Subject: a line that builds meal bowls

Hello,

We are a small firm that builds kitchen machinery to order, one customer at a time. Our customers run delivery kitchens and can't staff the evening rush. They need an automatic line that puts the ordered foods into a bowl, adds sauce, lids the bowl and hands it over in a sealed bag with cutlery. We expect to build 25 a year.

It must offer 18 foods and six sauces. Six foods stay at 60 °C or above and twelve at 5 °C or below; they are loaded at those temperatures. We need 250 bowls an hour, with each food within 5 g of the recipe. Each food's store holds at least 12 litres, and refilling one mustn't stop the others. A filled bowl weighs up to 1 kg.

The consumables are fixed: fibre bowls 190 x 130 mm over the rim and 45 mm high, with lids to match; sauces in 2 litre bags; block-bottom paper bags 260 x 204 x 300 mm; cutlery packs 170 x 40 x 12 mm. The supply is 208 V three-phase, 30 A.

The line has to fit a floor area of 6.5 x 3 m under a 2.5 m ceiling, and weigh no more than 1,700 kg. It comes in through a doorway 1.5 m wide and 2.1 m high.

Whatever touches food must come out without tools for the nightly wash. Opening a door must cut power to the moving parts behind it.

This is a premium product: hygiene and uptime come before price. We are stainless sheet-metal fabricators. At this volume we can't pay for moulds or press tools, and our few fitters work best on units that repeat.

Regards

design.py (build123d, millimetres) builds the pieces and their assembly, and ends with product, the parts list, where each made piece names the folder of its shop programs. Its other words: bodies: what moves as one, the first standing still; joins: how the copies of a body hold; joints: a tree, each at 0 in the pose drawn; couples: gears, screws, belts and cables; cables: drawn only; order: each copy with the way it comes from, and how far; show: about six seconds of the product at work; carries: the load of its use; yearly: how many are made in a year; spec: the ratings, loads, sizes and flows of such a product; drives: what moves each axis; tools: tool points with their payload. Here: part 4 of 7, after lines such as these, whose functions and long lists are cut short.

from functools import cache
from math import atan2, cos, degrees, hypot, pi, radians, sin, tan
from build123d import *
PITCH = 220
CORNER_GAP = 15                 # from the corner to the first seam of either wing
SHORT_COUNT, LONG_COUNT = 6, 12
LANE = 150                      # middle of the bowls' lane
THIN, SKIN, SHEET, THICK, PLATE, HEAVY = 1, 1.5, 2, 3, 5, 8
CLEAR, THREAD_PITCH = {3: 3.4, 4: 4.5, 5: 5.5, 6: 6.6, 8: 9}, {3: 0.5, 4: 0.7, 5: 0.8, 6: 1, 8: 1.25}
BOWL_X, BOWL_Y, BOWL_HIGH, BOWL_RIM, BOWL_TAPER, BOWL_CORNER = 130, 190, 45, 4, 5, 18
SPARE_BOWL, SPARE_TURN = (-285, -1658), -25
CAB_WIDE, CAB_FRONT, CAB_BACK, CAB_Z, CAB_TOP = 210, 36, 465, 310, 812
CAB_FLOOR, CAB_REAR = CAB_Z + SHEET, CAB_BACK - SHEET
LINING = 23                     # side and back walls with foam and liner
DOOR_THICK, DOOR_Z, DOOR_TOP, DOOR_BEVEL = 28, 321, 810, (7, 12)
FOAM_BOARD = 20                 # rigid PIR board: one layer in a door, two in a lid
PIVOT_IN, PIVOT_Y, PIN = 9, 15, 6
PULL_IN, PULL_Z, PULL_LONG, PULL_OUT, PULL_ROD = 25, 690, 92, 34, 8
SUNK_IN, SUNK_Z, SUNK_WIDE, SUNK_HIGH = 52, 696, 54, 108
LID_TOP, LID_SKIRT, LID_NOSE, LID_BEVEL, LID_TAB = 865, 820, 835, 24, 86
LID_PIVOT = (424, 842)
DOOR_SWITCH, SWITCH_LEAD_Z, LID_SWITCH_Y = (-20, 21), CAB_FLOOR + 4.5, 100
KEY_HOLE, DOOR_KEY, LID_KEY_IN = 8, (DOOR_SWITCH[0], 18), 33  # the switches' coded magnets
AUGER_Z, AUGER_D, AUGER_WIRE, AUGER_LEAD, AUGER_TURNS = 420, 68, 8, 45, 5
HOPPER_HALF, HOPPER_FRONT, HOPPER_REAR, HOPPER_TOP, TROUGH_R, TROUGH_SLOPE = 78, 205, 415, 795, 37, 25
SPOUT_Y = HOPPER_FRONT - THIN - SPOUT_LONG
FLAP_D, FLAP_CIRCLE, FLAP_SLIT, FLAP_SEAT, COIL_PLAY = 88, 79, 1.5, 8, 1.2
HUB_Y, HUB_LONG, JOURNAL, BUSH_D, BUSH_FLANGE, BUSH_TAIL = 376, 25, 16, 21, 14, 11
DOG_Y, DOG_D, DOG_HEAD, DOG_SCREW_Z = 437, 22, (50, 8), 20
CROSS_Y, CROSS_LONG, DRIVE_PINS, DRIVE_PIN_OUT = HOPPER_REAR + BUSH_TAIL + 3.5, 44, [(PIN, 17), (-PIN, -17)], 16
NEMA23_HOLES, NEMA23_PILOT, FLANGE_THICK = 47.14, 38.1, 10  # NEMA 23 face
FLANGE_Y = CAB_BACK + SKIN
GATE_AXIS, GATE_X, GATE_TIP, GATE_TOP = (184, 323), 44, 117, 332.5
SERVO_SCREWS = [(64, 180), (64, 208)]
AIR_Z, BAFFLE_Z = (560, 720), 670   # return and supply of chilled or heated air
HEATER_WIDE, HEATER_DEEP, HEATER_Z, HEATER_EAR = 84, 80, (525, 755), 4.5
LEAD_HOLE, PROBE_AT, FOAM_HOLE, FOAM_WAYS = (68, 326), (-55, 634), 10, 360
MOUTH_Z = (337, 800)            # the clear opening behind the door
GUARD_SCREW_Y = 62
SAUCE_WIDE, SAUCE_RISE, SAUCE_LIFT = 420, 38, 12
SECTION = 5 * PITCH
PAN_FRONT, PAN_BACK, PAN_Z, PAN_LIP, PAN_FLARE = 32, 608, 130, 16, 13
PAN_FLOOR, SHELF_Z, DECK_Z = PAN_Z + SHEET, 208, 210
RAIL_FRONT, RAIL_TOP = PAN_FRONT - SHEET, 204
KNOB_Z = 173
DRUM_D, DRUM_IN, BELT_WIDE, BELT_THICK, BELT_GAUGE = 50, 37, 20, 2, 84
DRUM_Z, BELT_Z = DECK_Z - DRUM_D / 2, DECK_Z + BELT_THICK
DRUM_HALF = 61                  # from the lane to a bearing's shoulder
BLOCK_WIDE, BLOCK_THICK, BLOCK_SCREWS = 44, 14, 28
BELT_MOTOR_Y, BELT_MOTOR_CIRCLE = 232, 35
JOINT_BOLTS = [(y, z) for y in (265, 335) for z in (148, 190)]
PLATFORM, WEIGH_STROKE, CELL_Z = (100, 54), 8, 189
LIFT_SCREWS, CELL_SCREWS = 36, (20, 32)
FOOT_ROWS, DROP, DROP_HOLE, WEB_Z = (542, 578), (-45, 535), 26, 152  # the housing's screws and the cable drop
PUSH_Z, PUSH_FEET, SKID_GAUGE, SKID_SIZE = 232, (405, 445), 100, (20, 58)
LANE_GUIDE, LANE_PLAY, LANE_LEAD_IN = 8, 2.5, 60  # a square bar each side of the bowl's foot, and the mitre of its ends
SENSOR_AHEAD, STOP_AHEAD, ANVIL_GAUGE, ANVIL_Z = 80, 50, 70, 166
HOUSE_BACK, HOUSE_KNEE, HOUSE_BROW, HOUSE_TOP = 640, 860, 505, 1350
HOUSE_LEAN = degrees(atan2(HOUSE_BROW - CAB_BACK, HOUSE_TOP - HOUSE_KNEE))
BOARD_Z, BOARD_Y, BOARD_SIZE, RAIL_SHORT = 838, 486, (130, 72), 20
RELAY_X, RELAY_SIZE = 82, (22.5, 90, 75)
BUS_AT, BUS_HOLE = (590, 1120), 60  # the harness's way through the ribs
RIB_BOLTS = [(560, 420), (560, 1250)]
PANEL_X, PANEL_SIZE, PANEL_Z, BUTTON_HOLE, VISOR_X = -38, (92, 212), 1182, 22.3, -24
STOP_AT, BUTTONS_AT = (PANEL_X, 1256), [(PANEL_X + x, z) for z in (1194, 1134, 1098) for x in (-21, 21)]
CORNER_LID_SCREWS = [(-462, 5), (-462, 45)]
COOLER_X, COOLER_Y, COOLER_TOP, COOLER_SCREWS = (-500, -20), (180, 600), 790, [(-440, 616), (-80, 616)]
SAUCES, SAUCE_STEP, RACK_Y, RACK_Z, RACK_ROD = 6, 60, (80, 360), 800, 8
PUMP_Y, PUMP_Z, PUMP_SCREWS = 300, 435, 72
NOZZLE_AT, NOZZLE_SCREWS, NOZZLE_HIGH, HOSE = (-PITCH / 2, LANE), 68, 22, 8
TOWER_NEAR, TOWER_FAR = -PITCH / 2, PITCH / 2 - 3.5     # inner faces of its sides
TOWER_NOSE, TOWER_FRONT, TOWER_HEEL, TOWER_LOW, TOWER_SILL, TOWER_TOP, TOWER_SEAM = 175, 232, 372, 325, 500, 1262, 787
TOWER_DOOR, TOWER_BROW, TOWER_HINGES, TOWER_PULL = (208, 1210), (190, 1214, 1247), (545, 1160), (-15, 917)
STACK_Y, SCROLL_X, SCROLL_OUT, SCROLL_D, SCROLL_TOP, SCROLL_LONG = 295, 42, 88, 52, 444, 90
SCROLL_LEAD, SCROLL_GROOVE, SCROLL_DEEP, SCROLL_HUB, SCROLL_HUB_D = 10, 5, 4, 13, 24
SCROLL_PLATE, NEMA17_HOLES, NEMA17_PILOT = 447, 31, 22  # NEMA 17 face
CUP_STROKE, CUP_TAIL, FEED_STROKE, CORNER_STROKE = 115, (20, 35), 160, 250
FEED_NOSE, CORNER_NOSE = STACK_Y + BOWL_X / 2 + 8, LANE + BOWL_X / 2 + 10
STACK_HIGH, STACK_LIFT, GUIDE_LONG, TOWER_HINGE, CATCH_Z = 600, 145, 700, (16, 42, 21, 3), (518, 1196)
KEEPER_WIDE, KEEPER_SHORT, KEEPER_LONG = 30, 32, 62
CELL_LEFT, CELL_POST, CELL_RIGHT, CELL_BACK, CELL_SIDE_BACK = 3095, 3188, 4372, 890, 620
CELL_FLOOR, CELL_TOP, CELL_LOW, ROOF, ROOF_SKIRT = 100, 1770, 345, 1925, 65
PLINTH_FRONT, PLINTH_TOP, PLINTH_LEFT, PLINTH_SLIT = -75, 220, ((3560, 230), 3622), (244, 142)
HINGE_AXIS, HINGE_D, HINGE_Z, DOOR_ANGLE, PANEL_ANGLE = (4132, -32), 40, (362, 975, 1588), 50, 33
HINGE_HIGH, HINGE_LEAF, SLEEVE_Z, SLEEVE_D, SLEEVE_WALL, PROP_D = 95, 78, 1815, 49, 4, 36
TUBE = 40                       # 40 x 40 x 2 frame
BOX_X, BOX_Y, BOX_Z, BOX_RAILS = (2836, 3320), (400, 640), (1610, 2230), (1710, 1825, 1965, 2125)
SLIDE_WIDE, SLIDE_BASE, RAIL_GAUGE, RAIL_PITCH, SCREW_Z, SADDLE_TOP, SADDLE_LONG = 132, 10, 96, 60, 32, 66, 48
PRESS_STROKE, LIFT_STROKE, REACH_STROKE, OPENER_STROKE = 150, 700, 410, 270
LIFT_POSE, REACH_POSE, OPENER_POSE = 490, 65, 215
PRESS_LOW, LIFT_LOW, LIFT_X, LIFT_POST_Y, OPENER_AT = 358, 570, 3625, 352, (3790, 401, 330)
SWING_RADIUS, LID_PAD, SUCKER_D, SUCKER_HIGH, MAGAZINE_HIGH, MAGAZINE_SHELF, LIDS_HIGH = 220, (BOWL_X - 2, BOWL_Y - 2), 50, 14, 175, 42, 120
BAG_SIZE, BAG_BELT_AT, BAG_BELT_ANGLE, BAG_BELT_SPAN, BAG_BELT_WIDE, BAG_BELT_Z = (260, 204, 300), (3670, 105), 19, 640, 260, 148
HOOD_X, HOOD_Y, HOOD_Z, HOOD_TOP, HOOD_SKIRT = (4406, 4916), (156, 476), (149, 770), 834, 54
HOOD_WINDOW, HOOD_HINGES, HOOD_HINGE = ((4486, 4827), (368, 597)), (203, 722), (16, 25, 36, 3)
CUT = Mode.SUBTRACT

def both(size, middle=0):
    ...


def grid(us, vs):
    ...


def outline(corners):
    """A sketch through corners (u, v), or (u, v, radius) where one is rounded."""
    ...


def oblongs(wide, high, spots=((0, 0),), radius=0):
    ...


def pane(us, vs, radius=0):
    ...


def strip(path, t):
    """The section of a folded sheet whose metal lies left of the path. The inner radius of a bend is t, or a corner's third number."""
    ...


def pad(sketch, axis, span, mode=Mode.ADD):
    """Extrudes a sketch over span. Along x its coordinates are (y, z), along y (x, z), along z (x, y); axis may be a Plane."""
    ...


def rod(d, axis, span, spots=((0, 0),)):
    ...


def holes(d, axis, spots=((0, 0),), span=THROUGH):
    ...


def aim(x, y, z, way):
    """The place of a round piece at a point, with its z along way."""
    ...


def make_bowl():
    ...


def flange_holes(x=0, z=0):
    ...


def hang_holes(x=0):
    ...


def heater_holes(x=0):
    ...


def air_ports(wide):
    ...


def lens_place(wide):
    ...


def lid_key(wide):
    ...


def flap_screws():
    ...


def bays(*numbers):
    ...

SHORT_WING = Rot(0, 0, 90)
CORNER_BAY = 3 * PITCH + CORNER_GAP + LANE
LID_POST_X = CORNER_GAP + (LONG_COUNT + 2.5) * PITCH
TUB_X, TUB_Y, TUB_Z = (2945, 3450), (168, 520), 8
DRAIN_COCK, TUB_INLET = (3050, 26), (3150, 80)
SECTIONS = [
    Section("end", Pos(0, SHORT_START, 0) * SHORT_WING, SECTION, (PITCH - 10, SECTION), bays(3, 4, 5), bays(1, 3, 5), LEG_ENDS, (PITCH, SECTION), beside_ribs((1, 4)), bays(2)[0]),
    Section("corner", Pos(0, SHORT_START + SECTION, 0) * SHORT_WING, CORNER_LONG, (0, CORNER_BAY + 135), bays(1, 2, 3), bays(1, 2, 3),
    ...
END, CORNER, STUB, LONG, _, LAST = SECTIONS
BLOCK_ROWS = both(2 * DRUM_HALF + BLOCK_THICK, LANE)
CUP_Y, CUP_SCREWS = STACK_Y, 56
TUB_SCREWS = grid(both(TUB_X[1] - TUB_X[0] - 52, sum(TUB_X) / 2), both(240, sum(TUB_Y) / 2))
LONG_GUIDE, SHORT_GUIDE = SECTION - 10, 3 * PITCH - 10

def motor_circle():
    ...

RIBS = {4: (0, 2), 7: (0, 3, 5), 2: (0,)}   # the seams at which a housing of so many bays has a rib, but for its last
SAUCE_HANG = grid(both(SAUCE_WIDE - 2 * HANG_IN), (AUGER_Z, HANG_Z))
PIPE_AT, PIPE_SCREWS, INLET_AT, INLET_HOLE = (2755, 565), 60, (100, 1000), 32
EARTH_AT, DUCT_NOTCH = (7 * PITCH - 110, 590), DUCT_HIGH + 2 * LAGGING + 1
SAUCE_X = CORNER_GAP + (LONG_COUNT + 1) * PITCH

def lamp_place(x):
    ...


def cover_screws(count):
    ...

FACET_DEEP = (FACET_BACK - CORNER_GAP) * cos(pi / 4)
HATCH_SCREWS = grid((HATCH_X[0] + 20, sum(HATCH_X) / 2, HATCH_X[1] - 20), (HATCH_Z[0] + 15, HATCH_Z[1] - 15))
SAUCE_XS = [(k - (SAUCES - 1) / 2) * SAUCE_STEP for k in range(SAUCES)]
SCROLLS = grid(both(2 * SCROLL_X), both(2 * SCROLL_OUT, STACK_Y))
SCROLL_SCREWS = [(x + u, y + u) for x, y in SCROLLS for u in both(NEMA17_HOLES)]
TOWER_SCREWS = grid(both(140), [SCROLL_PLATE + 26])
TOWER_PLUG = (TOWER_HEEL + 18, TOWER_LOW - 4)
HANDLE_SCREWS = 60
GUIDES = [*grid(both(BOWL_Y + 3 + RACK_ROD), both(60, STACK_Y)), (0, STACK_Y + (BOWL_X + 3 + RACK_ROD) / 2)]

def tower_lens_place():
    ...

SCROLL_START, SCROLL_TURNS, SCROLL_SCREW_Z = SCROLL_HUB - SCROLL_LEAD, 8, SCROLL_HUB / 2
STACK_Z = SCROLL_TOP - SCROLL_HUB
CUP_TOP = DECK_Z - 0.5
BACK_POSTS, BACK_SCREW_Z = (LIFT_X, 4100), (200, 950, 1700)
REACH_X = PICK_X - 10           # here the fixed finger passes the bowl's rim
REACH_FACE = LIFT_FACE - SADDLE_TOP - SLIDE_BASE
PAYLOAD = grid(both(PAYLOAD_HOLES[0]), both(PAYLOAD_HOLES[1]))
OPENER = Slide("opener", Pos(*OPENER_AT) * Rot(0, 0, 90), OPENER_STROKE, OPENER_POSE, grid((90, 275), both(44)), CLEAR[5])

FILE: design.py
# ---------------------------------------------------------------- gripper: about the bowl that it holds, z = 0 under the rim
PICK_LIFT = 36                  # the lift stands here to take a bowl; at 0 it sets it on the bag's floor
GRIP_AT = Pos(REACH_X + REACH_POSE, LANE, BELT_Z + BOWL_HIGH - 2 + LIFT_POSE - PICK_LIFT)
GRIP_HALF, GRIP_Z, JAW_STROKE = BOWL_X / 2 + 5, 52, 20
QUILL_Y, QUILL_Z = REACH_FACE - SADDLE_TOP - LANE, LIFT_LOW + LIFT_POSE - GRIP_AT.position.Z
GRIP_SCREWS, FINGER_SCREWS = grid(both(30), [GRIP_Z]), grid(both(22), [GRIP_Z])


def make_quill():
    with BuildPart() as part:
        pad(pane(both(52), (GRIP_Z - 20, QUILL_Z + 26), 6), "y", (QUILL_Y - SLIDE_BASE, QUILL_Y))
        holes(CLEAR[6], "y", [(u, QUILL_Z + v) for u, v in PAYLOAD])
        holes(CLEAR[5], "y", GRIP_SCREWS)
    return part.part


def make_gripper():
    half = QUILL_Y - SLIDE_BASE
    with BuildPart() as part:
        pad(pane(both(2 * half), both(44, GRIP_Z), 3), "x", (-GRIP_HALF, GRIP_HALF - 12))
        holes(10.2, "x", grid([0], both(24, GRIP_Z)), (14, GRIP_HALF))
        holes(5, "y", GRIP_SCREWS, (half - 10, half))
        holes(4, "x", FINGER_SCREWS, (-GRIP_HALF, 8 - GRIP_HALF))
    return part.part


def make_jaw():
    with BuildPart() as part:
        pad(oblongs(36, 40, [(0, GRIP_Z)], 3), "x", (GRIP_HALF - 10, GRIP_HALF))
        rod(10, "x", (15, GRIP_HALF - 10), grid([0], both(24, GRIP_Z)))
        holes(4, "x", FINGER_SCREWS, (GRIP_HALF - 8, GRIP_HALF))
    return part.part


def make_finger():
    with BuildPart() as part:
        pad(strip([(GRIP_HALF, GRIP_Z + 12), (GRIP_HALF, 0), (BOWL_X / 2 - 3.5, 0)], SKIN), "y", both(100))
        holes(CLEAR[4], "x", FINGER_SCREWS)
    return part.part


def make_lidded_bowl():
    with BuildPart() as part:
        add(make_bowl())
        pad(oblongs(BOWL_X, BOWL_Y, radius=BOWL_CORNER + BOWL_RIM), "z", (BOWL_HIGH, BOWL_HIGH + 2))
    return part.part


# ---------------------------------------------------------------- bag opener: about its saddle's top, y toward the back
OPENER_SADDLE = Pos(OPENER_AT[0], OPENER_AT[1] + OPENER_POSE, OPENER_AT[2] + SADDLE_TOP)
OPENER_FACE = LANE + BAG_SIZE[1] / 2 + SUCKER_HIGH - OPENER_SADDLE.position.Y
OPENER_CUPS, BLOWER_SCREWS = grid(both(64), (-31, -96)), grid(both(58), [OPENER_FACE + 55])
BAG_X = REACH_X + REACH_STROKE


def make_opener_arm():
    with BuildPart() as part:
        pad(strip([(28, PLATE), (OPENER_FACE, PLATE), (OPENER_FACE, OPENER_CUPS[1][1] - SUCKER_D / 2)], PLATE), "x", both(96))
        holes(CLEAR[6], "z", [(v, u) for u, v in PAYLOAD])
        holes(6, "y", OPENER_CUPS)
        holes(5, "z", BLOWER_SCREWS)
    return part.part


def make_bag_blower():
    """It blows over the bag's rear wall into the mouth, which spreads the gussets and the block bottom."""
    y = OPENER_FACE
    with BuildPart() as part:
        pad(outline([(y + 14, PLATE), (y + 104, PLATE), (y + 104, 100, 30), (y + 10, 100), (y - 10, 90), (y - 10, 81), (y + 14, 85)]), "x", both(36))
        pad(oblongs(72, 24, [(0, BLOWER_SCREWS[0][1])], 3), "z", (PLATE, PLATE + SHEET))
        pad(outline([(y - 11, 82), (y + 60, 92), (y + 60, 97), (y + 10, 97), (y - 11, 87.5)]), "x", both(30), CUT)
        pad(pane((y + 40, y + 60), (50, 95)), "x", both(30), CUT)
        holes(60, "x", [(y + 59, 50)], (-20, 15))
        holes(CLEAR[5], "z", BLOWER_SCREWS)
    return part.part


def make_opener_stand():
    """In the opener slide's frame."""
    low = CELL_FLOOR - OPENER_AT[2]
    with BuildPart() as part:
        pad(strip([(345, low), (345, -SLIDE_BASE), (45, -SLIDE_BASE), (45, low)], PLATE), "y", both(120))
        holes(5, "z", OPENER.fixings)
        holes(14, "z", OPENER.limits[1:])
    return part.part


# ================================================================ where every copy goes, and how the line is put together
PLACES, BODIES, JOINS, JOINTS, DRIVES, COUPLES, CABLES, ORDER = {}, {"frame": []}, [], [], [], [], [], []
SIDES = {"+x": (1, 0, 0), "-x": (-1, 0, 0), "+y": (0, 1, 0), "-y": (0, -1, 0), "+z": (0, 0, 1), "-z": (0, 0, -1)}
HERE = Pos()
SCREW_NAMES = {"ISO4762": "Cap screw", "ISO7380": "Button screw", "ISO10642": "Countersunk screw", "ISO4026": "Set screw"}


def join(firsts, seconds, how):
    JOINS.extend([a, b, how] for a in firsts for b in seconds)


def join_pairs(firsts, seconds, how):
    JOINS.extend([a, b, how] for a, b in zip(firsts, seconds))


class Unit:
    """A frame in which copies are placed, and the steps that put them together. A named one is built aside, as a group."""

    def __init__(self, place=HERE, name=None, steps=None, body="frame"):
        self.place, self.name, self.body = place, name, body
        self.steps = [] if name else ORDER if steps is None else steps

    def at(self, place=HERE, body=None):
        return Unit(self.place * place, steps=self.steps, body=body or self.body)

    def aside(self, name, place=HERE, body=None):
        return Unit(self.place * place, name, body=body or self.body)

    def point(self, *xyz):
        return [round(v, 3) for v in (self.place * Pos(*xyz)).position]

    def way(self, side):
        return [round(v, 6) for v in (self.place * Pos(*SIDES.get(side, side))).position - self.place.position]

    def lay(self, piece, *places, body=None):
        placed = PLACES.setdefault(piece, [])
        names = [f"{piece}-{len(placed) + k + 1}" for k in range(len(places) or 1)]
        placed += [self.place * place for place in places or [HERE]]
        if (body or self.body) != "frame":
            BODIES.setdefault(body or self.body, []).extend(names)
        return names

    def step(self, names, side="+z", travel=60, **words):
        """side: where they come from; a list of (side, travel) is a path from their place outward."""
        if isinstance(side, list):
            words["path"] = [[round(v * far, 3) for v in self.way(to)] for to, far in side]
        elif self.steps and "in_place" not in words:
            words.update({"from": self.way(side), "travel": travel})
        self.steps.append({"put": names, **words})
        return names

    def put(self, piece, *places, side="+z", travel=60, body=None, **words):
        return self.step(self.lay(piece, *places, body=body), side, travel, **words)

    def take(self, group, side="+z", travel=60, **words):
        self.steps.append({"group": group.name, "steps": group.steps})
        self.step(["@" + group.name], side, travel, **words)

    def hang(self, door, at, axis, lift, away, opens):
        """Drops a door, open, onto the pins of its lift-off hinges, and swings it shut."""
        self.take(door, [("+z", lift), (away, 300)], turn={"at": self.point(*at), "axis": self.way(axis), "angle": 90})
        self.joint(door.name, "hinge", at, axis, range=[0, opens])

    def screws(self, kind, d, long, spots, side, body=None, travel=None):
        """Screws whose heads look toward side, at points (x, y, z)."""
        return self.put(f"{SCREW_NAMES[kind]} M{d}x{long}", *[aim(*spot, side) for spot in spots], side=side, travel=travel or long + 2, body=body)

    def nuts(self, d, spots, side):
        return self.put(f"Nut M{d}", *[aim(*spot, side) for spot in spots], side=side, travel=2 * d + 4)

    def joint(self, name, kind, at, axis, on=None, **words):
        JOINTS.append({"name": name, "type": kind, "on": on or self.body, "moves": name, "at": self.point(*at), "axis": self.way(axis), **words})

    def motor(self, case, output, place, joint, side, travel, **rating):
        """A bought drive: its case on this body, its output on the joint's."""
        pair = self.step(self.lay(case, place) + self.lay(output, place, body=joint), side, travel)
        DRIVES.append({"joint": joint, "by": pair, **rating})
        return pair

    def cable(self, d, *corners, finish="black rubber"):
        """A cable through corners (x, y, z), or (x, y, z, body), with a bend of 3.5 d or more at each."""
        points, bodies = [Vector(*c[:3]) for c in corners], [(*c, self.body)[3] for c in corners]
        through = []
        for k, (a, b) in enumerate(zip(points, points[1:])):
            way, ends = (b - a).normalized(), (k > 0) + (k < len(points) - 2)
            back = min(5 * d, (b - a).length / max(ends, 1))
            for body, p in ((bodies[k], a + way * back * (k > 0)), (bodies[k + 1], b - way * back * (k < len(points) - 2))):
                if not through or (Vector(*through[-1][1]) - Vector(*self.point(*p))).length > 1:
                    through.append([body, self.point(*p), self.way(tuple(way))])
        CABLES.append({"d": d, "finish": finish, "through": through})


def on_y(spots, y):
    return [(u, y, v) for u, v in spots]


def on_x(spots, x):
    return [(x, u, v) for u, v in spots]


def on_z(spots, z):
    return [(u, v, z) for u, v in spots]


LINE = Unit()
BAYS = [Pos(0, -CORNER_GAP - (SHORT_COUNT - k - 0.5) * PITCH, 0) * SHORT_WING for k in range(SHORT_COUNT)] + [Pos(CORNER_GAP + (k + 0.5) * PITCH, 0, 0) for k in range(LONG_COUNT)]
TOWER_BAY = Pos(0, -CORNER_GAP - (SHORT_COUNT + 0.5) * PITCH, 0) * SHORT_WING
SAUCE_BAY = Pos(SAUCE_X, 0, SAUCE_LIFT)
HOUSINGS = [(TOWER_BAY * Pos(-PITCH / 2, 0, 0), 7), *[(Pos(CORNER_GAP + 4 * k * PITCH, 0, 0), 4) for k in range(3)], (Pos(SAUCE_X - PITCH, 0, 0), 2)]
HOUSING_NAMES = {4: "Cold", 7: "Hot", 2: "Sauce"}
BOARD_BAYS = [TOWER_BAY, *BAYS, Pos(SAUCE_X - PITCH / 2, 0, 0)]
DOOR_SWINGS = {SHORT_COUNT: 92, SHORT_COUNT + 1: 92, len(BAYS): 114}  # each door opens until it meets its neighbour
LID_SWINGS = {"Cabinet": 96.5, "Sauce": 95.5}
WEIGH_LIFTS, SHELVES, BOARD_RAILS, DRUMS, RIB_COPIES = [], [], [], [], []


# ---------------------------------------------------------------- conveyor
def fit_weigh_lift(unit):
    joint = f"weigh lift {len(WEIGH_LIFTS) + 1}"
    WEIGH_LIFTS.append(joint)
    unit.motor("Weigh actuator", "Weigh table", HERE, joint, "+z", 90, rated=60, peak=100, speed=30)
    unit.screws("ISO7380", 4, 8, on_z(grid(both(LIFT_SCREWS), [0]), PAN_Z), "-z")
    unit.put("Load cell", body=joint)
    unit.screws("ISO4762", 3, 18, on_z([(-x, 0) for x in CELL_SCREWS], DECK_Z - THICK - 6), "+z", joint)
    unit.put("Weigh platform", Pos(0, 0, DECK_Z), body=joint)
    unit.screws("ISO10642", 3, 10, on_z([(x, 0) for x in CELL_SCREWS], DECK_Z), "+z", joint)
    unit.joint(joint, "slide", (0, 0, CELL_Z), "+z", range=[0, WEIGH_STROKE])


def fit_bearing(unit, x, rear, joint):
    """A bearing and its block, pushed onto a drum's journal."""
    side, y = ("+y", LANE + DRUM_HALF) if rear else ("-y", LANE - DRUM_HALF)
    rings = unit.step(unit.lay("Bearing 6001 inner ring", aim(x, y, DRUM_Z, side), body=joint) + unit.lay("Bearing 6001 outer ring", aim(x, y, DRUM_Z, side)), side, 12)
    seat = unit.put("Bearing block", Pos(x, y, DRUM_Z) * Rot(0, 0, 180 * (not rear)) * Rot(90, 0, 0), side=side, travel=20)
    join(rings[1:], seat, "glue")  # retaining compound
    return rings[:1]


def fit_pusher(unit, joint, piece, stroke, nose):
    pair = unit.step(unit.lay(piece) + unit.lay(piece + " rod", Pos(0, nose, 0), body=joint))
    DRIVES.append({"joint": joint, "by": pair, "rated": 60, "peak": 100, "speed": 200})
    unit.screws("ISO7380", 5, 10, on_z(grid(both(56), PUSH_FEET), DECK_Z + 4), "+z")
    unit.put("Paddle", Pos(0, nose - THICK - 2, PUSH_Z) * Rot(90, 0, 0), side="-y", travel=20, body=joint)
    unit.screws("ISO10642", 3, 10, on_y(grid(both(44), [PUSH_Z]), nose - THICK - 2), "-y", joint)
    unit.joint(joint, "slide", (0, nose, PUSH_Z), "-y", range=[0, stroke])

def fit_section(k, section):
    """The welded pan with its drives, on its legs."""
    unit, name = Unit(section.place, f"section {k}"), section.name.capitalize()
    pan = unit.put(f"{name} pan")
    joint_x = -SHEET * (section is STUB)  # the stub's plate reaches to the side of the corner's pan
    first = unit.put("Tray end" if section is END else "Joint plate", Pos(joint_x, 0, 0), side="-x", travel=20)
    last = unit.put("Tapped joint plate", Pos(section.long - HEAVY, 0, 0), side="+x", travel=20)
    anvil = []
    if section is LAST:
        anvil = unit.put("Anvil rib", *[Pos(x, 0, 0) for x in both(ANVIL_GAUGE, LID_POST_X - section.place.position.X)], side=[("+y", 20), ("+z", 100)])
    shelf = unit.put(f"{name} shelf", travel=90)
    join(pan, first + last + shelf + anvil, "weld")  # TIG
    join(shelf, anvil, "weld")
    if section is not LAST:
        join(pan, unit.put("Drain elbow", Pos(*section.drain, PAN_Z), side="-z", travel=20), "weld")
    if section is STUB:
        join(pan, unit.put("Rail corner", section.place.inverse(), side="-y", travel=20), "weld")  # spot welds
    join(pan, unit.put("Clinch nut M6", *[aim(x, PAN_FRONT + SHEET, KNOB_Z, "+y") for x in section.knobs], side=[("+y", 30), ("+z", 100)]), "press")
    fit_drives(unit, k, section)
    unit.put("Leg", *[Pos(x, y, 0) for x, y in section.legs], side="-z", travel=20)
    unit.screws("ISO4762", 8, 16, on_z(section.legs, PAN_FLOOR), "+z")
    if section is END:
        join(first, unit.put("Lane cap", side="-x", travel=10), "glue")
    if section is LAST:
        fit_tub(unit.at(section.place.inverse()))
    site = LINE.at(section.place)
    site.take(unit, "+z", 220)
    SHELVES.append(shelf)
    if section is not END:
        site.screws("ISO4762", 8, 16, on_x(JOINT_BOLTS, joint_x + PLATE), "+x")
    if section is STUB:
        site.nuts(8, on_x(JOINT_BOLTS, joint_x - SHEET), "-x")


def fit_tub(unit):
    group = unit.aside("tub")
    tub = group.put("Tub")
    for x, turn, side in ((TUB_X[0], 0, "-x"), (TUB_X[1], 180, "+x")):
        join(tub, group.put("Tub end", Pos(x, sum(TUB_Y) / 2, 0) * Rot(0, 0, turn), side=side), "weld")
    join(tub, group.put("Drain cock", aim(DRAIN_COCK[0], TUB_Y[1], DRAIN_COCK[1], "+y"), side="+y", travel=20), "weld")
    unit.take(group, "-z", 140)
    unit.screws("ISO7380", 4, 6, on_z(TUB_SCREWS, PAN_FLOOR), "+z")


def fit_drives(unit, k, section):
    """Drums, weigh lifts and release cup are screwed on from below, while the pan is on the bench."""
    drive, idler = f"belt {k}", f"idler {k}"
    group = unit.aside(idler)
    drum = group.put("Idler drum", aim(section.idler, LANE, DRUM_Z, "+y"), body=idler)
    join(drum, fit_bearing(group, section.idler, False, idler) + fit_bearing(group, section.idler, True, idler), "press")
    unit.take(group, "+z", 90)
    unit.screws("ISO4762", 5, 12, on_z(grid(both(BLOCK_SCREWS, section.idler), BLOCK_ROWS), PAN_Z), "-z")
    group = unit.aside(drive)
    group.put("Motor bracket", Pos(section.drive, 0, 0))
    group.motor("Belt gearmotor", "Belt gearmotor shaft", aim(section.drive, BELT_MOTOR_Y, DRUM_Z, "+y"), drive, "+y", 40, rated=3, peak=4.5, speed=600)
    group.screws("ISO7380", 4, 10, [(section.drive + x, BELT_MOTOR_Y - PLATE, z) for x, z in motor_circle()], "-y")
    driver = group.put("Drive drum", aim(section.drive, LANE, DRUM_Z, "+y"), side="-y", travel=40, body=drive)
    group.screws("ISO4026", 5, 6, [(section.drive, BELT_MOTOR_Y - 15, DRUM_Z + 10.5)], "+z", drive)  # on the shaft's flat, with thread locker
    join(driver, fit_bearing(group, section.drive, False, drive), "press")
    unit.take(group, "+z", 90)
    unit.screws("ISO4762", 5, 12, on_z(grid(both(BLOCK_SCREWS, section.drive), BLOCK_ROWS[:1]), PAN_Z), "-z")
    unit.screws("ISO7380", 5, 10, on_z(grid(both(BLOCK_SCREWS, section.drive), [BELT_MOTOR_Y + 20]), PAN_Z), "-z")
    for x in section.weighs:
        fit_weigh_lift(unit.at(Pos(x, LANE, 0)))
    if section is END:
        fit_release_cup(unit.at(Pos(section.pusher, CUP_Y, 0)))
    DRUMS.append(drum + driver)


def fit_zone(k, section):
    """Deck, belts and front rail of one section."""
    unit, name, drive, idler = LINE.at(section.place), section.name.capitalize(), f"belt {k}", f"idler {k}"
    group = unit.aside(f"deck {k}")
    deck = group.put(f"{name} deck")
    if section is not STUB:
        piece, across_lane, middle = ("Short-wing guide", BOWL_X, SHORT_GUIDE / 2 + 5 + 2 * PITCH * (section is END)) if section.pusher else ("Long guide", BOWL_Y, SECTION / 2)
        gauge = across_lane - 2 * (BOWL_RIM + BOWL_TAPER - LANE_PLAY) + LANE_GUIDE
        places = [Plane((middle, y, DECK_Z + LANE_GUIDE / 2), x_dir=(0, way, 0), z_dir=(1, 0, 0)).location for y, way in zip(both(gauge, LANE), (1, -1))]
        join(deck, group.put(piece, *places), "weld")  # plug welds
    if section is CORNER:
        join(deck, group.put("Corner stop", Pos(CORNER_BAY + BOWL_Y / 2 - BOWL_TAPER, LANE, DECK_Z)), "weld")  # spot welds
    if section is END:
        join(deck, group.put("Skid", *[Pos(x, 0, 0) for x in both(SKID_GAUGE, section.pusher)]), "weld")  # spot welds
    if section.pusher:
        rows = [LANE] + [LANE - BELT_GAUGE] * (section is CORNER)
        join(deck, group.put("Short skid", *[Pos(x, y, 0) for x, y in grid(both(SKID_GAUGE, section.pusher), rows)]), "weld")  # spot welds
    group.put("Bowl sensor", *[Pos(x, y, DECK_Z) for x, y in section.sensors], side="-z", travel=10)
    unit.take(group)
    unit.put("Thumb screw M4x6", *[Pos(x, y, DECK_Z) for x, y in section.deck_screws], travel=8)
    belt = unit.put(f"{'Long' if section is LAST else name} belt", *[Pos(section.idler, y, DRUM_Z) for y in both(BELT_GAUGE, LANE)], in_place="wound")  # laid round the drums and closed by the pin of its lace, which isn't drawn
    unit.joint(drive, "hinge", (section.drive, LANE, DRUM_Z), "+y")
    unit.joint(idler, "hinge", (section.idler, LANE, DRUM_Z), "+y")
    COUPLES.append({"follows": idler, "drive": drive, "between": DRUMS[k - 1], "belt": belt[0]})
    unit.put(f"{name} rail" if section is not END else "Long rail", side="-y", travel=20)
    unit.put("Knob", *[aim(x, RAIL_FRONT, KNOB_Z, "-y") for x in section.knobs], side="-y", travel=12)
    if section is END:
        fit_pusher(unit.at(Pos(section.pusher, 0, 0)), "feed pusher", "Feed pusher", FEED_STROKE, FEED_NOSE)
    if section is CORNER:
        fit_pusher(unit.at(Pos(section.pusher, 0, 0)), "corner pusher", "Corner pusher", CORNER_STROKE, CORNER_NOSE)


def fit_release_cup(unit):
    joint = "release cup"
    unit.motor("Cup actuator", "Cup actuator rod", HERE, joint, "+z", 200, rated=40, peak=80, speed=150)
    unit.screws("ISO7380", 4, 8, on_z(grid(both(CUP_SCREWS), [0]), PAN_Z), "-z")
    unit.put("Vacuum cup 50", Pos(0, 0, CUP_TOP - SUCKER_HIGH), travel=10, body=joint)
    unit.joint(joint, "slide", (0, 0, CUP_TOP), "+z", range=[0, CUP_STROKE])


# ---------------------------------------------------------------- rear housings
def fit_earth_stud(unit, sheet, at, way, side, thick):
    """A stud that is pressed in flush at a point, and the nut that clamps the earth wire's lug."""
    place = aim(*at, way)
    join(sheet, unit.put("Stud M5x12", place, side=side, travel=15), "press")
    unit.put("Earth lug", place * Pos(0, 0, thick), side=way, travel=14)
    unit.put("Nut M5", place * Pos(0, 0, thick + THIN), side=way, travel=14)


def fit_housing(k, place, count):
    unit, size = Unit(place, f"housing {k}"), HOUSING_NAMES[count]
    front = unit.put(f"{size} housing front")
    if count == 7:
        backing = unit.put("Hot stiffener", side="+y", travel=200)
    else:
        backing = unit.put(f"{size} duct", *[Pos(0, FLANGE_Y, z) for z in AIR_Z], side="+y", travel=200)
    join(front, backing, "weld")
    rails = unit.put("Board rail", *[Pos(x, FLANGE_Y, BOARD_Z) for x in bays(*range(1, 2 if count == 2 else count + 1))], side="+y", travel=200)
    join(front, rails, "weld")  # spot welds
    BOARD_RAILS.extend(rails)
    ribs = unit.put("Left rib", *[Pos(seam * PITCH, 0, 0) for seam in RIBS[count]], side="+y", travel=200)
    ribs = ribs + unit.put("Right rib", Pos(count * PITCH, 0, 0), side="+y", travel=200)
    join(front, ribs, "weld")
    RIB_COPIES.append(ribs)
    if count == 2:
        join(front, unit.put("Valance", Pos(0, HOUSE_BROW, HOUSE_TOP) * Rot(-HOUSE_LEAN, 0, 0), side="-y", travel=30), "weld")
    if count == 7:
        join(backing, ribs, "weld")
        fit_earth_stud(unit, front, (*EARTH_AT, HOUSE_TOP), "-z", "+z", SKIN)
        middles = bays(*range(2, count + 1))
        unit.put("Heater", *[Pos(x, FLANGE_Y, 0) for x in middles], side="+y", travel=200)
        unit.screws("ISO7380", 3, 6, on_y([s for x in middles for s in heater_holes(x)], FLANGE_Y + HEATER_EAR), "+y")
    else:
        for bay in range(0, count, 2):
            join_pairs(backing, unit.put("Duct lagging", *[Pos(bay * PITCH, FLANGE_Y, z) for z in AIR_Z], side="+x", travel=count * PITCH + 10), "glue")
    if RIBS[count][1:]:
        join_pairs(ribs[1:-1], unit.put("Harness bush", *[aim(seam * PITCH, *BUS_AT, "-x") for seam in RIBS[count][1:]], side="-x", travel=14), "snap")
    join(front, unit.put("Station lamp", *[lamp_place(x) for x in bays(*range(1 + (count == 7), count + 1))], side=(0, -cos(radians(HOUSE_LEAN)), sin(radians(HOUSE_LEAN))), travel=12), "snap")
    LINE.at(place).take(unit, "+y", 300)
    if count != 7 and k > 2:
        bolt_ribs(LINE.at(place), -SHEET, SHEET)


def bolt_down_housings():
    for section, shelf in zip(SECTIONS, SHELVES):
        unit = LINE.at(section.place)
        for x in section.feet:
            off_rib = "+x" if x % PITCH < PITCH / 2 else "-x"
            unit.put("Button screw M5x10", *[Pos(x, y, SHELF_Z + SKIN + SHEET) for y in FOOT_ROWS], side=[("+z", 45), (off_rib, 30), ("+y", 200)])
        join(shelf, unit.put("Shelf bush", *[Pos(x, DROP[1], SHELF_Z) for x in section.drops], side=[("+z", 60), ("+y", 200)]), "snap")


def bolt_ribs(unit, head, nut):
    """Two bolts through a seam at x = 0; head and nut are the faces that they bear on."""
    sides = ("-x", "+x") if head < nut else ("+x", "-x")
    unit.screws("ISO7380", 5, 10, on_x(RIB_BOLTS, head), sides[0], travel=45)
    unit.nuts(5, on_x(RIB_BOLTS, nut), sides[1])


def close_housing(k, place, count):
    """A bush lines the harness's way through each seam, with its barbs behind the far sheet; then the cover goes on."""
    unit = LINE.at(place)
    beyond = ["Corner wall-2", *[others[0] for others in RIB_COPIES[2:]], "Cell left wall-1"][k - 1]
    join([beyond], unit.put("Harness bush", aim(count * PITCH - SHEET, *BUS_AT, "-x"), side=[("-x", 45), ("+y", 200)]), "snap")
    if k == 2:
        join(["Corner wall-1"], unit.put("Harness bush", aim(SHEET, *BUS_AT, "+x"), side=[("+x", 45), ("+y", 200)]), "snap")
    cover = unit.put(HOUSING_NAMES[count] + " housing cover", side="+y", travel=30)
    unit.screws("ISO7380", 4, 6, on_y(cover_screws(count), HOUSE_BACK), "+y")
    if count == 2:
        join(cover, unit.put("Supply gland", aim(INLET_AT[0], HOUSE_BACK, INLET_AT[1], "+y"), side="+y", travel=12), "snap")


def fit_board(k, place):
    unit = LINE.at(place)
    group = unit.aside(f"board {k}")
    carrier = group.put("Board carrier", Pos(0, FLANGE_Y, BOARD_Z))
    join(carrier, group.put("Station board", aim(0, BOARD_Y, BOARD_Z, "+y"), side="+x", travel=BOARD_SIZE[0] + 5), "clamp")
    unit.take(group, "+y", 200)
    join([BOARD_RAILS[k - 1]], carrier, "snap")
    if 1 < k < len(BOARD_BAYS):
        join([BOARD_RAILS[k - 1]], unit.put("Auger relay", Pos(RELAY_X, FLANGE_Y, BOARD_Z), side=[("+y", 60), ("-x", 20), ("+y", 140)]), "snap")


# ---------------------------------------------------------------- dispensers
def wall_places(wide, rise):
    middle = (CAB_FLOOR + CAB_TOP + rise - SKIN) / 2
    return Pos(wide / 2, 0, middle), Pos(-wide / 2, 0, middle) * Rot(0, 180, 0)


def weld_cabinet(unit, kind, wide, rise):
    """kind is "Cabinet" or "Sauce"."""
    spine = unit.put(f"{kind} spine")
    liners = unit.put(f"{kind} liner", *wall_places(wide, rise), travel=560)
    join(spine, liners, "weld")  # TIG
    ways = unit.put("Air sleeve", *[aim(x, CAB_REAR, z, "-y") for x, z in air_ports(wide)], side="-y", travel=440)
    if kind == "Cabinet":
        ways = ways + unit.put("Drive collar", aim(0, CAB_REAR, AUGER_Z, "-y"), side="-y", travel=440)
    back = unit.put(f"{kind} back liner", travel=560)
    join(spine + back, ways, "weld")
    join(liners, back, "weld")
    inside = []
    if kind == "Cabinet":
        join(back, unit.put("Air baffle", side="-y", travel=440), "weld")
        inside = unit.put("Hopper rest", side="-y", travel=440)
        join(liners, inside, "weld")  # spot welds
    sides = unit.put(f"{kind} side", *[Pos(x, 0, 0) for x in both(wide - SKIN)[::-1]], travel=560)
    top = unit.put(f"{kind} top frame", Pos(0, 0, rise))
    join(spine + top, sides, "weld")
    join(top, spine, "weld")
    join_pairs(liners, sides, "weld")
    join(spine, unit.put(f"{kind} sill bar", side=[("+z", 15), ("-y", 60)]), "weld")
    return spine, liners, sides, top, inside


def trim_cabinet(unit, kind, wide, rise, hinge, spine, liners, sides, top):
    """Foam, gaskets and switches follow the last weld and the passivation."""
    join(spine + sides, unit.put(f"{kind} insulation", in_place="poured"), "glue")
    join(spine, unit.put("Door switch", side=[("-y", 4), ("+z", 12), ("-y", 60)]), "glue")
    join(liners, unit.put(f"{kind} door gasket", side="-y", travel=50), "glue")  # its magnet strip holds the door shut, which the joint doesn't say
    join(top, unit.put(f"{kind} lid gasket", Pos(0, 0, rise)), "glue")
    join(liners[:1], unit.put("Lid switch", Pos(wide / 2 - LINING, LID_SWITCH_Y, CAB_TOP + rise - SKIN), side=[("-x", 20), ("+z", 30)]), "glue")
    join(spine, unit.put("Door bush", Pos(hinge * (wide / 2 - PIVOT_IN), PIVOT_Y, CAB_FLOOR), side=[("+z", 12), ("-y", 60)]), "snap")
    join(spine, unit.put("Lead bush", aim(LEAD_HOLE[0], CAB_BACK, LEAD_HOLE[1], "+y"), side="+y", travel=14), "snap")


def fit_floor_tray(unit, k, kind, spine):
    group = unit.aside(f"floor tray {k}")
    tray = group.put(f"{kind} floor tray")
    if kind == "Cabinet":
        join(tray, group.put("Chute", Pos(0, LANE, MOUTH_Z[0])), "weld")
    join(tray, group.put(f"{kind} floor insulation", in_place="poured"), "glue")
    unit.take(group, [("+z", MOUTH_Z[0] - CAB_FLOOR + 1), ("-y", 460)])
    join(tray, spine, "rests")


def fit_door_and_lid(unit, k, kind, wide, rise, skin, hinge, top):
    """Both come off without tools: the lid lifts out of its forks, and then the door's pin pulls out."""
    door, lid = f"door {k}", f"lid {k}"
    leaf = unit.aside(door, body=door)
    outer = leaf.put(skin)
    if "sunk" not in skin:
        join(outer, leaf.put("Pull", Pos(PULL_IN - wide / 2, 0, PULL_Z + rise), side="-y", travel=10), "weld")  # from behind
    group, core = leaf.aside(f"door back {k}"), Pos(0, DOOR_THICK - THIN - FOAM_BOARD / 2, 0) * Rot(0, 0, 180 * (hinge < 0))
    inner = group.put(f"{kind} door back")
    join(inner, group.put("Sunk-pull door insulation" if "sunk" in skin else f"{kind} door insulation", core, side="-y", travel=40), "glue")
    leaf.take(group, "+y", 40)
    join(outer, inner, "weld")
    join(outer, leaf.put("Switch magnet", aim(*DOOR_KEY, DOOR_Z, "-z"), side="-z", travel=10), "snap")
    if "sunk" in skin:
        join(outer, leaf.put("Sunk pull", Pos(hinge * (SUNK_IN - wide / 2), 0, SUNK_Z), side="-y", travel=25), "snap")
    x = hinge * (wide / 2 - PIVOT_IN)
    unit.take(leaf, "-y", 60)
    join(unit.put(f"{kind} door pin", Pos(x, PIVOT_Y, CAB_TOP + rise), travel=560), top, "rests")
    unit.joint(door, "hinge", (x, PIVOT_Y, DOOR_Z), "+z" if hinge > 0 else "-z", range=[0, DOOR_SWINGS.get(k, 100)])

    y, z = LID_PIVOT[0], LID_PIVOT[1] + rise
    leaf = unit.aside(lid, Pos(0, 0, rise), lid)
    cover = leaf.put(f"{kind} lid")
    join(cover, leaf.put(f"{kind} lid pin", aim(THIN - wide / 2, *LID_PIVOT, "+x"), side="-z", travel=40), "weld")
    group = leaf.aside(f"lid liner {k}")
    liner = group.put(f"{kind} lid liner")
    lower, upper = (group.put(f"{kind} lid insulation", Pos(0, 0, LID_SKIRT + THIN + layer * FOAM_BOARD)) for layer in range(2))
    join(lower, liner + upper, "glue")
    leaf.take(group, "-z", 60)
    join(cover, liner, "weld")
    join(liner, leaf.put("Switch magnet", aim(*lid_key(wide), LID_SKIRT, "-z"), side="-z", travel=10), "snap")
    join(cover, leaf.put("Lid lens", lens_place(wide), side=(0, LID_NOSE - LID_TOP, LID_BEVEL), travel=10), "snap")
    unit.take(leaf)
    unit.joint(lid, "hinge", (0, y, z), "-x", range=[0, LID_SWINGS[kind]], holds_by="hand", lifts_off=True)


def fit_dispenser(k, place):
    unit, gate, auger = Unit(place, f"dispenser {k}"), f"gate {k}", f"auger {k}"
    skin = {SHORT_COUNT: "Door skin with sunk pull", SHORT_COUNT + 1: "Left-hung door skin with sunk pull"}.get(k, "Door skin")
    hinge = -1 if k == SHORT_COUNT + 1 else 1
    spine, liners, sides, top, rest = weld_cabinet(unit, "Cabinet", CAB_WIDE, 0)
    trim_cabinet(unit, "Cabinet", CAB_WIDE, 0, hinge, spine, liners, sides, top)
    group = unit.aside(gate)
    group.motor("Gate servo", "Gate horn", HERE, gate, "+z", 30, rated=0.6, peak=1.8, speed=300)
    flap = group.put("Gate", side="-x", travel=10, body=gate)
    group.screws("ISO7380", 3, 6, on_x(grid(both(11, GATE_AXIS[0]), GATE_AXIS[1:]), GATE_X - SKIN), "-x", gate)
    join(flap, group.put("Gate seal", travel=10, body=gate), "glue")  # food-grade silicone
    unit.take(group, [("+z", 30), ("-x", 20), ("-y", 260)])
    unit.screws("ISO7380", 3, 6, on_z(SERVO_SCREWS, CAB_Z), "-z")
    unit.joint(gate, "hinge", (GATE_X, *GATE_AXIS), "+x", range=[0, 80])
    unit.put("Probe", aim(PROBE_AT[0], CAB_BACK, PROBE_AT[1], "+y"), side="+y", travel=45)
    bay = LINE.at(place)
    bay.take(unit, "-y", 60)
    bay.screws("ISO7380", 4, 6, on_y(hang_holes(), FLANGE_Y), "+y")  # M4 in 2 mm sheet, here and on covers, is tapped in the plain sheet, with no collar or insert
    fit_guard(k)
    bay.screws("ISO7380", 4, 6, [(0, GUARD_SCREW_Y, CAB_FLOOR)], "+z")

    group = bay.aside(f"feeder drive {k}")
    group.motor("Feeder gearmotor", "Feeder gearmotor shaft", aim(0, FLANGE_Y + FLANGE_THICK, AUGER_Z, "+y"), auger, "+y", 40, rated=6, peak=7.5, speed=360)
    flange = group.put("Motor flange", aim(0, FLANGE_Y, AUGER_Z, "+y"), side="-y", travel=60)
    join(flange, group.put("Lip seal", aim(0, FLANGE_Y, AUGER_Z, "+y"), side="-y", travel=50), "press")
    head = group.aside(f"dog {k}", aim(0, DOG_Y, AUGER_Z, "+y"), auger)
    join(head.put("Dog"), head.put("Drive pin", *[Pos(x, y, 0) for x, y in DRIVE_PINS], side="-z", travel=12), "press")
    group.take(head, "-y", 40)
    group.screws("ISO4026", 5, 6, [(0, DOG_Y + DOG_SCREW_Z, AUGER_Z + DOG_D / 2)], "+z", auger)  # on the shaft's flat, with thread locker
    bay.take(group, "+y", 220)
    bay.screws("ISO4762", 5, 20, on_y(flange_holes(0, AUGER_Z), CAB_REAR), "-y", travel=500)
    bay.joint(auger, "hinge", (0, DOG_Y, AUGER_Z), "+y")
    fit_floor_tray(bay, k, "Cabinet", spine)

    hopper = bay.aside(f"hopper {k}")
    shell = hopper.put("Hopper shell")
    front, rear = hopper.put("Hopper front", side="-y", travel=20), hopper.put("Hopper rear", side="+y", travel=20)
    join(shell, front + rear, "weld")  # TIG, ground flush
    spout = hopper.put("Spout", aim(0, HOPPER_FRONT - THIN, AUGER_Z, "-y"), side="-y", travel=20)
    join(front, spout, "weld")
    join(rear, hopper.put("Auger bush", aim(0, HOPPER_REAR, AUGER_Z, "+y"), side="-y", travel=20), "snap")
    screw = hopper.aside(auger, body=auger)  # hub and dog are one body, drawn driving; the pins' play is left out of the joint
    hub = screw.put("Auger hub", aim(0, HUB_Y, AUGER_Z, "+y"))
    join(hub, screw.put("Auger coil", aim(0, HUB_Y + HUB_LONG - AUGER_WIRE, AUGER_Z, "-y"), side="-y", travel=30), "weld")
    hopper.take(screw, "-y", 290)
    join(hub, hopper.put("Cross pin", Pos(0, CROSS_Y, AUGER_Z), travel=35, body=auger), "snap")
    nozzle, face = hopper.aside(f"spout liner {k}"), SPOUT_Y - FLAP_SEAT
    liner = nozzle.put("Spout liner", aim(0, SPOUT_Y, AUGER_Z, "+y"))
    nozzle.put("Spout flap", aim(0, face, AUGER_Z, "-y"), side="-y", travel=10)
    nozzle.put("Flap ring", aim(0, face - THICK, AUGER_Z, "-y"), side="-y", travel=10)
    nozzle.screws("ISO7380", 3, 10, on_y([(x, AUGER_Z + z) for x, z in flap_screws()], face - THICK - THIN), "-y")  # with thread locker
    hopper.take(nozzle, "-y", 50)
    join(spout + front, liner, "snap")
    bay.take(hopper, [("+z", 4), ("-y", 460)])
    join(rear, rest, "rests")  # the front plate stands on it too
    fit_door_and_lid(bay, k, "Cabinet", CAB_WIDE, 0, skin, hinge, top)


def fit_guard(k):
    """A fascia goes on with the first dispenser that it hangs from."""
    under = [("-z", 8), ("-y", 90)]
    if k == 1:
        LINE.at(SHORT_WING).put("Short-wing guard", side=under)
    elif k == SHORT_COUNT + 1:
        group = LINE.aside("first guard")
        join(group.put("First guard"), group.put("Guard corner", side="-y", travel=20), "weld")  # spot welds
        LINE.take(group, [under[0], ((1, -1, 0), 100)])
    elif k - SHORT_COUNT in (2, 7, 12):
        LINE.put("Long guard" if k < len(BAYS) else "Last guard", BAYS[k - 1] * Pos(-PITCH / 2, 0, 0), side=under)


# ---------------------------------------------------------------- bowl tower
def fit_tower():
    unit, site = Unit(TOWER_BAY, "tower"), LINE.at(TOWER_BAY)
    near = unit.put("Tower near side")
    join(near, unit.put("Stud M5x12", *[aim(*spot, "+x") for spot in on_x(RIB_BOLTS, TOWER_NEAR - SKIN)], side="-x", travel=15), "press")
    plate, front, roof = (unit.put(piece, side="+x", travel=30) for piece in ("Scroll plate", "Tower front", "Tower roof"))
    join(plate, unit.put("Stack guide", *[Pos(x, y, SCROLL_PLATE + THICK) for x, y in GUIDES], side=[("+z", 2), ("+x", 260)]), "weld")
    keeper = (TOWER_PULL[0], TOWER_DOOR[0] + SKIN)
    join(front, unit.put("Short keeper", Pos(*keeper, TOWER_SILL + KEEPER_SHORT / 2), side="-y"), "weld")
    join(roof, unit.put("Long keeper", Pos(*keeper, TOWER_BROW[2] - SKIN - KEEPER_LONG / 2), side="+x", travel=150), "weld")
    far = unit.put("Tower far side", side="+x", travel=30)
    join(near + far, plate + front + roof, "weld")
    axis = (TOWER_NEAR - SKIN - TOWER_HINGE[0] / 2, TOWER_FRONT - 1)
    hinges = [Pos(*axis, z) * Rot(0, 0, -90) for z in TOWER_HINGES]
    join(near, unit.put("Tower hinge pin half", *hinges, side="-x"), "weld")
    for k, (x, y) in enumerate(SCROLLS, 1):
        joint, turn = f"scroll {k}", Rot(0, 0, 180 * (y > STACK_Y))
        unit.motor("Scroll stepper", "Scroll stepper shaft", Pos(x, y, SCROLL_PLATE + THICK) * turn, joint, [("+z", 20.3), ("+y", STACK_Y - y), ("+z", 90), ("-y", 200)], 0, rated=0.2, peak=0.25, speed=360)
        unit.screws("ISO7380", 3, 10, on_z(SCROLL_SCREWS[2 * k - 2:2 * k], SCROLL_PLATE), "-z")
        group = unit.at(Pos(x, y, SCROLL_TOP) * turn, joint)
        group.put("Scroll", Rot(0, 180, 0), side="-z", travel=130)
        group.screws("ISO4026", 4, 10, [(0, -SCROLL_HUB_D / 2, -SCROLL_SCREW_Z)], "-y", travel=14)  # on the shaft's flat, with thread locker
        unit.joint(joint, "hinge", (x, y, SCROLL_TOP), "+z")
    join(roof, unit.put("Tower lens", tower_lens_place(), side="-y", travel=12), "snap")
    join(near, unit.put("Blanking plug", aim(TOWER_NEAR - SKIN, *TOWER_PLUG, "-x"), side="-x", travel=12), "snap")
    site.take(unit, "-x", 260)
    site.nuts(5, on_x(RIB_BOLTS, TOWER_NEAR + SHEET), "+x")
    site.screws("ISO7380", 4, 6, on_y(TOWER_SCREWS, FLANGE_Y), "+y")
    site.put("Bowl stack", Pos(0, STACK_Y, STACK_Z), side=[("+z", STACK_LIFT), ("-y", 260)], body="bowl stack")
    site.joint("bowl stack", "slide", (0, STACK_Y, STACK_Z), "+z", range=[0, STACK_LIFT], loose=True)

    door = site.aside("tower door", body="tower door")
    skin = door.put("Tower door")
    join(skin, door.put("Tower hinge socket half", *hinges, side="-x"), "weld")
    door.put("Handle", Pos(TOWER_PULL[0], TOWER_DOOR[0], TOWER_PULL[1]), side="-y", travel=25)
    door.screws("ISO7380", 4, 8, on_y(grid(TOWER_PULL[:1], both(HANDLE_SCREWS, TOWER_PULL[1])), TOWER_DOOR[0] + SKIN), "+y")
    join(skin, door.put("Magnetic catch", *[Pos(TOWER_PULL[0], TOWER_DOOR[0], z) for z in CATCH_Z], side="-y", travel=20), "glue")
    site.hang(door, (*axis, TOWER_HINGES[0]), "-z", 27, "-x", 180)


# ---------------------------------------------------------------- corner block
def fit_corner():
    unit, diagonal = LINE.aside("corner block"), Rot(0, 0, 45)
    floor = unit.put("Corner floor")
    walls = unit.put("Corner wall", Pos(CORNER_GAP - SKIN / 2, 0, 0), side="+x") + unit.put("Corner wall", SHORT_WING * Pos(SKIN / 2 - CORNER_GAP, 0, 0), side="-y")
    group = unit.aside("corner back")
    back = group.put("Corner back")
    join(back, group.put("Clinch nut M6", *[aim(x, HOUSE_BACK - SKIN, z, "-y") for x, z in HATCH_SCREWS], side="-y", travel=10), "press")
    unit.take(group, (-1, 1, 0))
    front = unit.at(diagonal)
    facet = front.put("Corner facet", side="-y")
    join(walls, floor + back + facet + front.put("Corner filler", side="-y"), "weld")
    join(floor, back, "weld")
    join(walls[1:], unit.put("Lid tab"), "weld")
    join(floor, unit.put("Clinch nut M6", *[aim(x, y, CAB_Z, "-z") for x, y in COOLER_SCREWS], side="-z", travel=10), "press")
    plate = front.put("Button plate", side="-y")
    join(facet, plate, "glue")
    for piece, spots in (("Stop button", [STOP_AT]), ("Green button", BUTTONS_AT[:3] + BUTTONS_AT[4:]), ("Yellow button", BUTTONS_AT[3:4])):
        join(plate + facet, front.put(piece, *[aim(x, FACET_DEEP - SHEET, z, "-y") for x, z in spots], side="-y", travel=50), "snap")
    join(facet, front.put("Visor", *[Pos(VISOR_X, FACET_DEEP, PANEL_Z) * Rot(0, turn, 0) * Pos(0, 0, PANEL_SIZE[1] / 2 + 2) for turn in (0, 180)], side="-y"), "glue")  # bonding tape
    LINE.take(unit, "+z", 1160)
    bolt_ribs(LINE.at(Pos(CORNER_GAP, 0, 0)), SHEET, -SKIN)
    bolt_ribs(LINE.at(SHORT_WING * Pos(-CORNER_GAP, 0, 0)), -SHEET, SKIN)
    LINE.put("Cooler", side="+y", travel=480)
    LINE.screws("ISO7380", 6, 12, on_z(COOLER_SCREWS, CAB_FLOOR + THICK), "+z")
    LINE.put("Corner hatch", side="+y", travel=30)
    LINE.screws("ISO7380", 6, 12, on_y(HATCH_SCREWS, HOUSE_BACK + SKIN), "+y")
    LINE.put("Corner lid", travel=30)
    LINE.screws("ISO4762", 5, 12, on_z(CORNER_LID_SCREWS, HOUSE_TOP + SKIN), "+z")


# ---------------------------------------------------------------- sauce cabinet
def fit_sauce():
    unit, site = Unit(SAUCE_BAY, "sauce cabinet"), LINE.at(SAUCE_BAY)
    spine, liners, sides, top, _ = weld_cabinet(unit, "Sauce", SAUCE_WIDE, SAUCE_RISE)
    join(spine, unit.put("Apron", side="-z", travel=20), "weld")  # spot welds
    join(liners, unit.put("Pump plate", side="-y", travel=360), "weld")
    rods = []
    for y in RACK_Y[::-1]:
        rods += unit.put("Rack rod", aim(LINING - SAUCE_WIDE / 2, y, RACK_Z, "+x"), side="-y", travel=400)
    join(liners, rods, "weld")
    trim_cabinet(unit, "Sauce", SAUCE_WIDE, SAUCE_RISE, 1, spine, liners, sides, top)
    for k, x in enumerate(SAUCE_XS, 1):
        unit.motor("Sauce pump", "Sauce pump rotor", aim(x, PUMP_Y, PUMP_Z, "+y"), f"pump {k}", "-y", 400, rated=1.2, peak=1.6, speed=1200)
        unit.joint(f"pump {k}", "hinge", (x, PUMP_Y, PUMP_Z), "+y")
    unit.screws("ISO7380", 4, 8, on_y(grid(SAUCE_XS, both(PUMP_SCREWS, PUMP_Z)), PUMP_Y - 4), "-y")
    unit.put("Nozzle block", Pos(*NOZZLE_AT, CAB_FLOOR), side=[("+z", 30), ("-y", 200)])
    unit.screws("ISO4762", 4, 25, on_z(grid(both(NOZZLE_SCREWS, NOZZLE_AT[0]), [LANE]), CAB_FLOOR + NOZZLE_HIGH), "+z")
    fit_floor_tray(unit, len(BAYS) + 1, "Sauce", spine)
    unit.put("Probe", aim(PROBE_AT[0], CAB_BACK, PROBE_AT[1], "+y"), side="+y", travel=45)
    site.take(unit, "-y", 60)
    LINE.screws("ISO7380", 4, 6, on_y([(SAUCE_X + x, z) for x, z in SAUCE_HANG], FLANGE_Y), "+y")
    join(site.put("Sauce bag", *[Pos(x, 0, RACK_Z + RACK_ROD / 2) for x in SAUCE_XS], travel=340), rods, "rests")
    fit_door_and_lid(site, len(BAYS) + 1, "Sauce", SAUCE_WIDE, SAUCE_RISE, "Sauce door skin", 1, top)


# ---------------------------------------------------------------- bowls on their way
# Belts and pushers carry them from station to station by friction; each is given a loose slide of one step
def lay_bowl(name, place, way, step, on="frame", turn=0, after=None, lift=(("+z", 7), ("-y", 260))):
    unit = LINE.at(place)
    unit.put("Bowl", Pos(0, 0, BELT_Z) * Rot(0, 0, turn), side=list(lift), body=name)
    unit.joint(name, "slide", (0, 0, BELT_Z), way, on=on, range=[0, step], loose=True, **({"after": after} if after else {}))


def lay_bowls():
    """Gives the steps of the bowls on the long wing and of those on the short wing."""
    stops = [*BAYS[SHORT_COUNT:], *[Pos(SAUCE_X + (k - 0.5) * PITCH, 0, 0) for k in range(3)]]
    turn = LANE + CORNER_GAP + PITCH / 2
    long, short = {f"long-wing bowl {k + 1}": PITCH for k in range(len(stops))[::-1]}, {}
    lay_bowl("corner bowl", SHORT_WING * Pos(LANE, LANE, 0), "-y", turn, WEIGH_LIFTS[SHORT_COUNT], 90, dict(long), [("+z", 7), ("-y", turn), ("-x", 260)])
    for k in range(len(stops))[::-1]:
        name, lift = f"long-wing bowl {k + 1}", SHORT_COUNT + k + 1
        lay_bowl(name, stops[k] * Pos(0, LANE, 0), "+x", PITCH, WEIGH_LIFTS[lift] if lift < len(WEIGH_LIFTS) else "frame", after=dict(list(long.items())[:len(stops) - k - 1]))
    long["corner bowl"] = turn
    for k, place in list(enumerate([TOWER_BAY, *BAYS[:SHORT_COUNT]]))[::-1]:
        name, step = f"short-wing bowl {k + 1}", PITCH if k < SHORT_COUNT else turn
        lay_bowl(name, place * Pos(0, LANE, 0), "+x", step, WEIGH_LIFTS[k] if k < SHORT_COUNT else "frame", 90, after={**long, **short})
        short[name] = step
    lay_bowl("new bowl", TOWER_BAY * Pos(0, STACK_Y, 0), "-y", STACK_Y - LANE, turn=90, after={**long, **short}, lift=[("+z", 3), ("-x", 330), ("-y", 420)])
    spare = LINE.put("Bowl", Pos(*SPARE_BOWL, DECK_Z) * Rot(0, 0, SPARE_TURN), side=[("+z", 5), ("-y", 260)])
    join(spare, ["End deck-1"], "rests")
    return long, short


# ---------------------------------------------------------------- the cell's welded frame and shell
POST_LONG = CELL_TOP - THICK - CELL_FLOOR
LID_POST_LONG = BOX_Z[0] - PLATE - SHELF_Z - PLATE
POST_ROW = CELL_BACK - SHEET - TUBE / 2
TIE_LONG, HEADER_LONG = POST_ROW - LIFT_POST_Y - TUBE, BACK_POSTS[1] - BACK_POSTS[0] - TUBE
TIE_Z = (CELL_FLOOR + 300, CELL_TOP - THICK - TUBE / 2)
HINGE_TOP, OFF_HINGE = HINGE_Z[-1] + HINGE_HIGH, (0.66, -0.75, 0)
HOOD_AXIS = (CELL_RIGHT + HOOD_HINGE[0] / 2, HOOD_Y[0] - HOOD_HINGE[0] / 2)
SILL_TOP, BAG_FLOOR = PLINTH_TOP + THICK, BAG_BELT_Z + DRUM_D / 2 + BELT_THICK
BAG_MAGAZINE = Pos(BAG_X, LANE - BAG_SIZE[1] / 2, SILL_TOP)
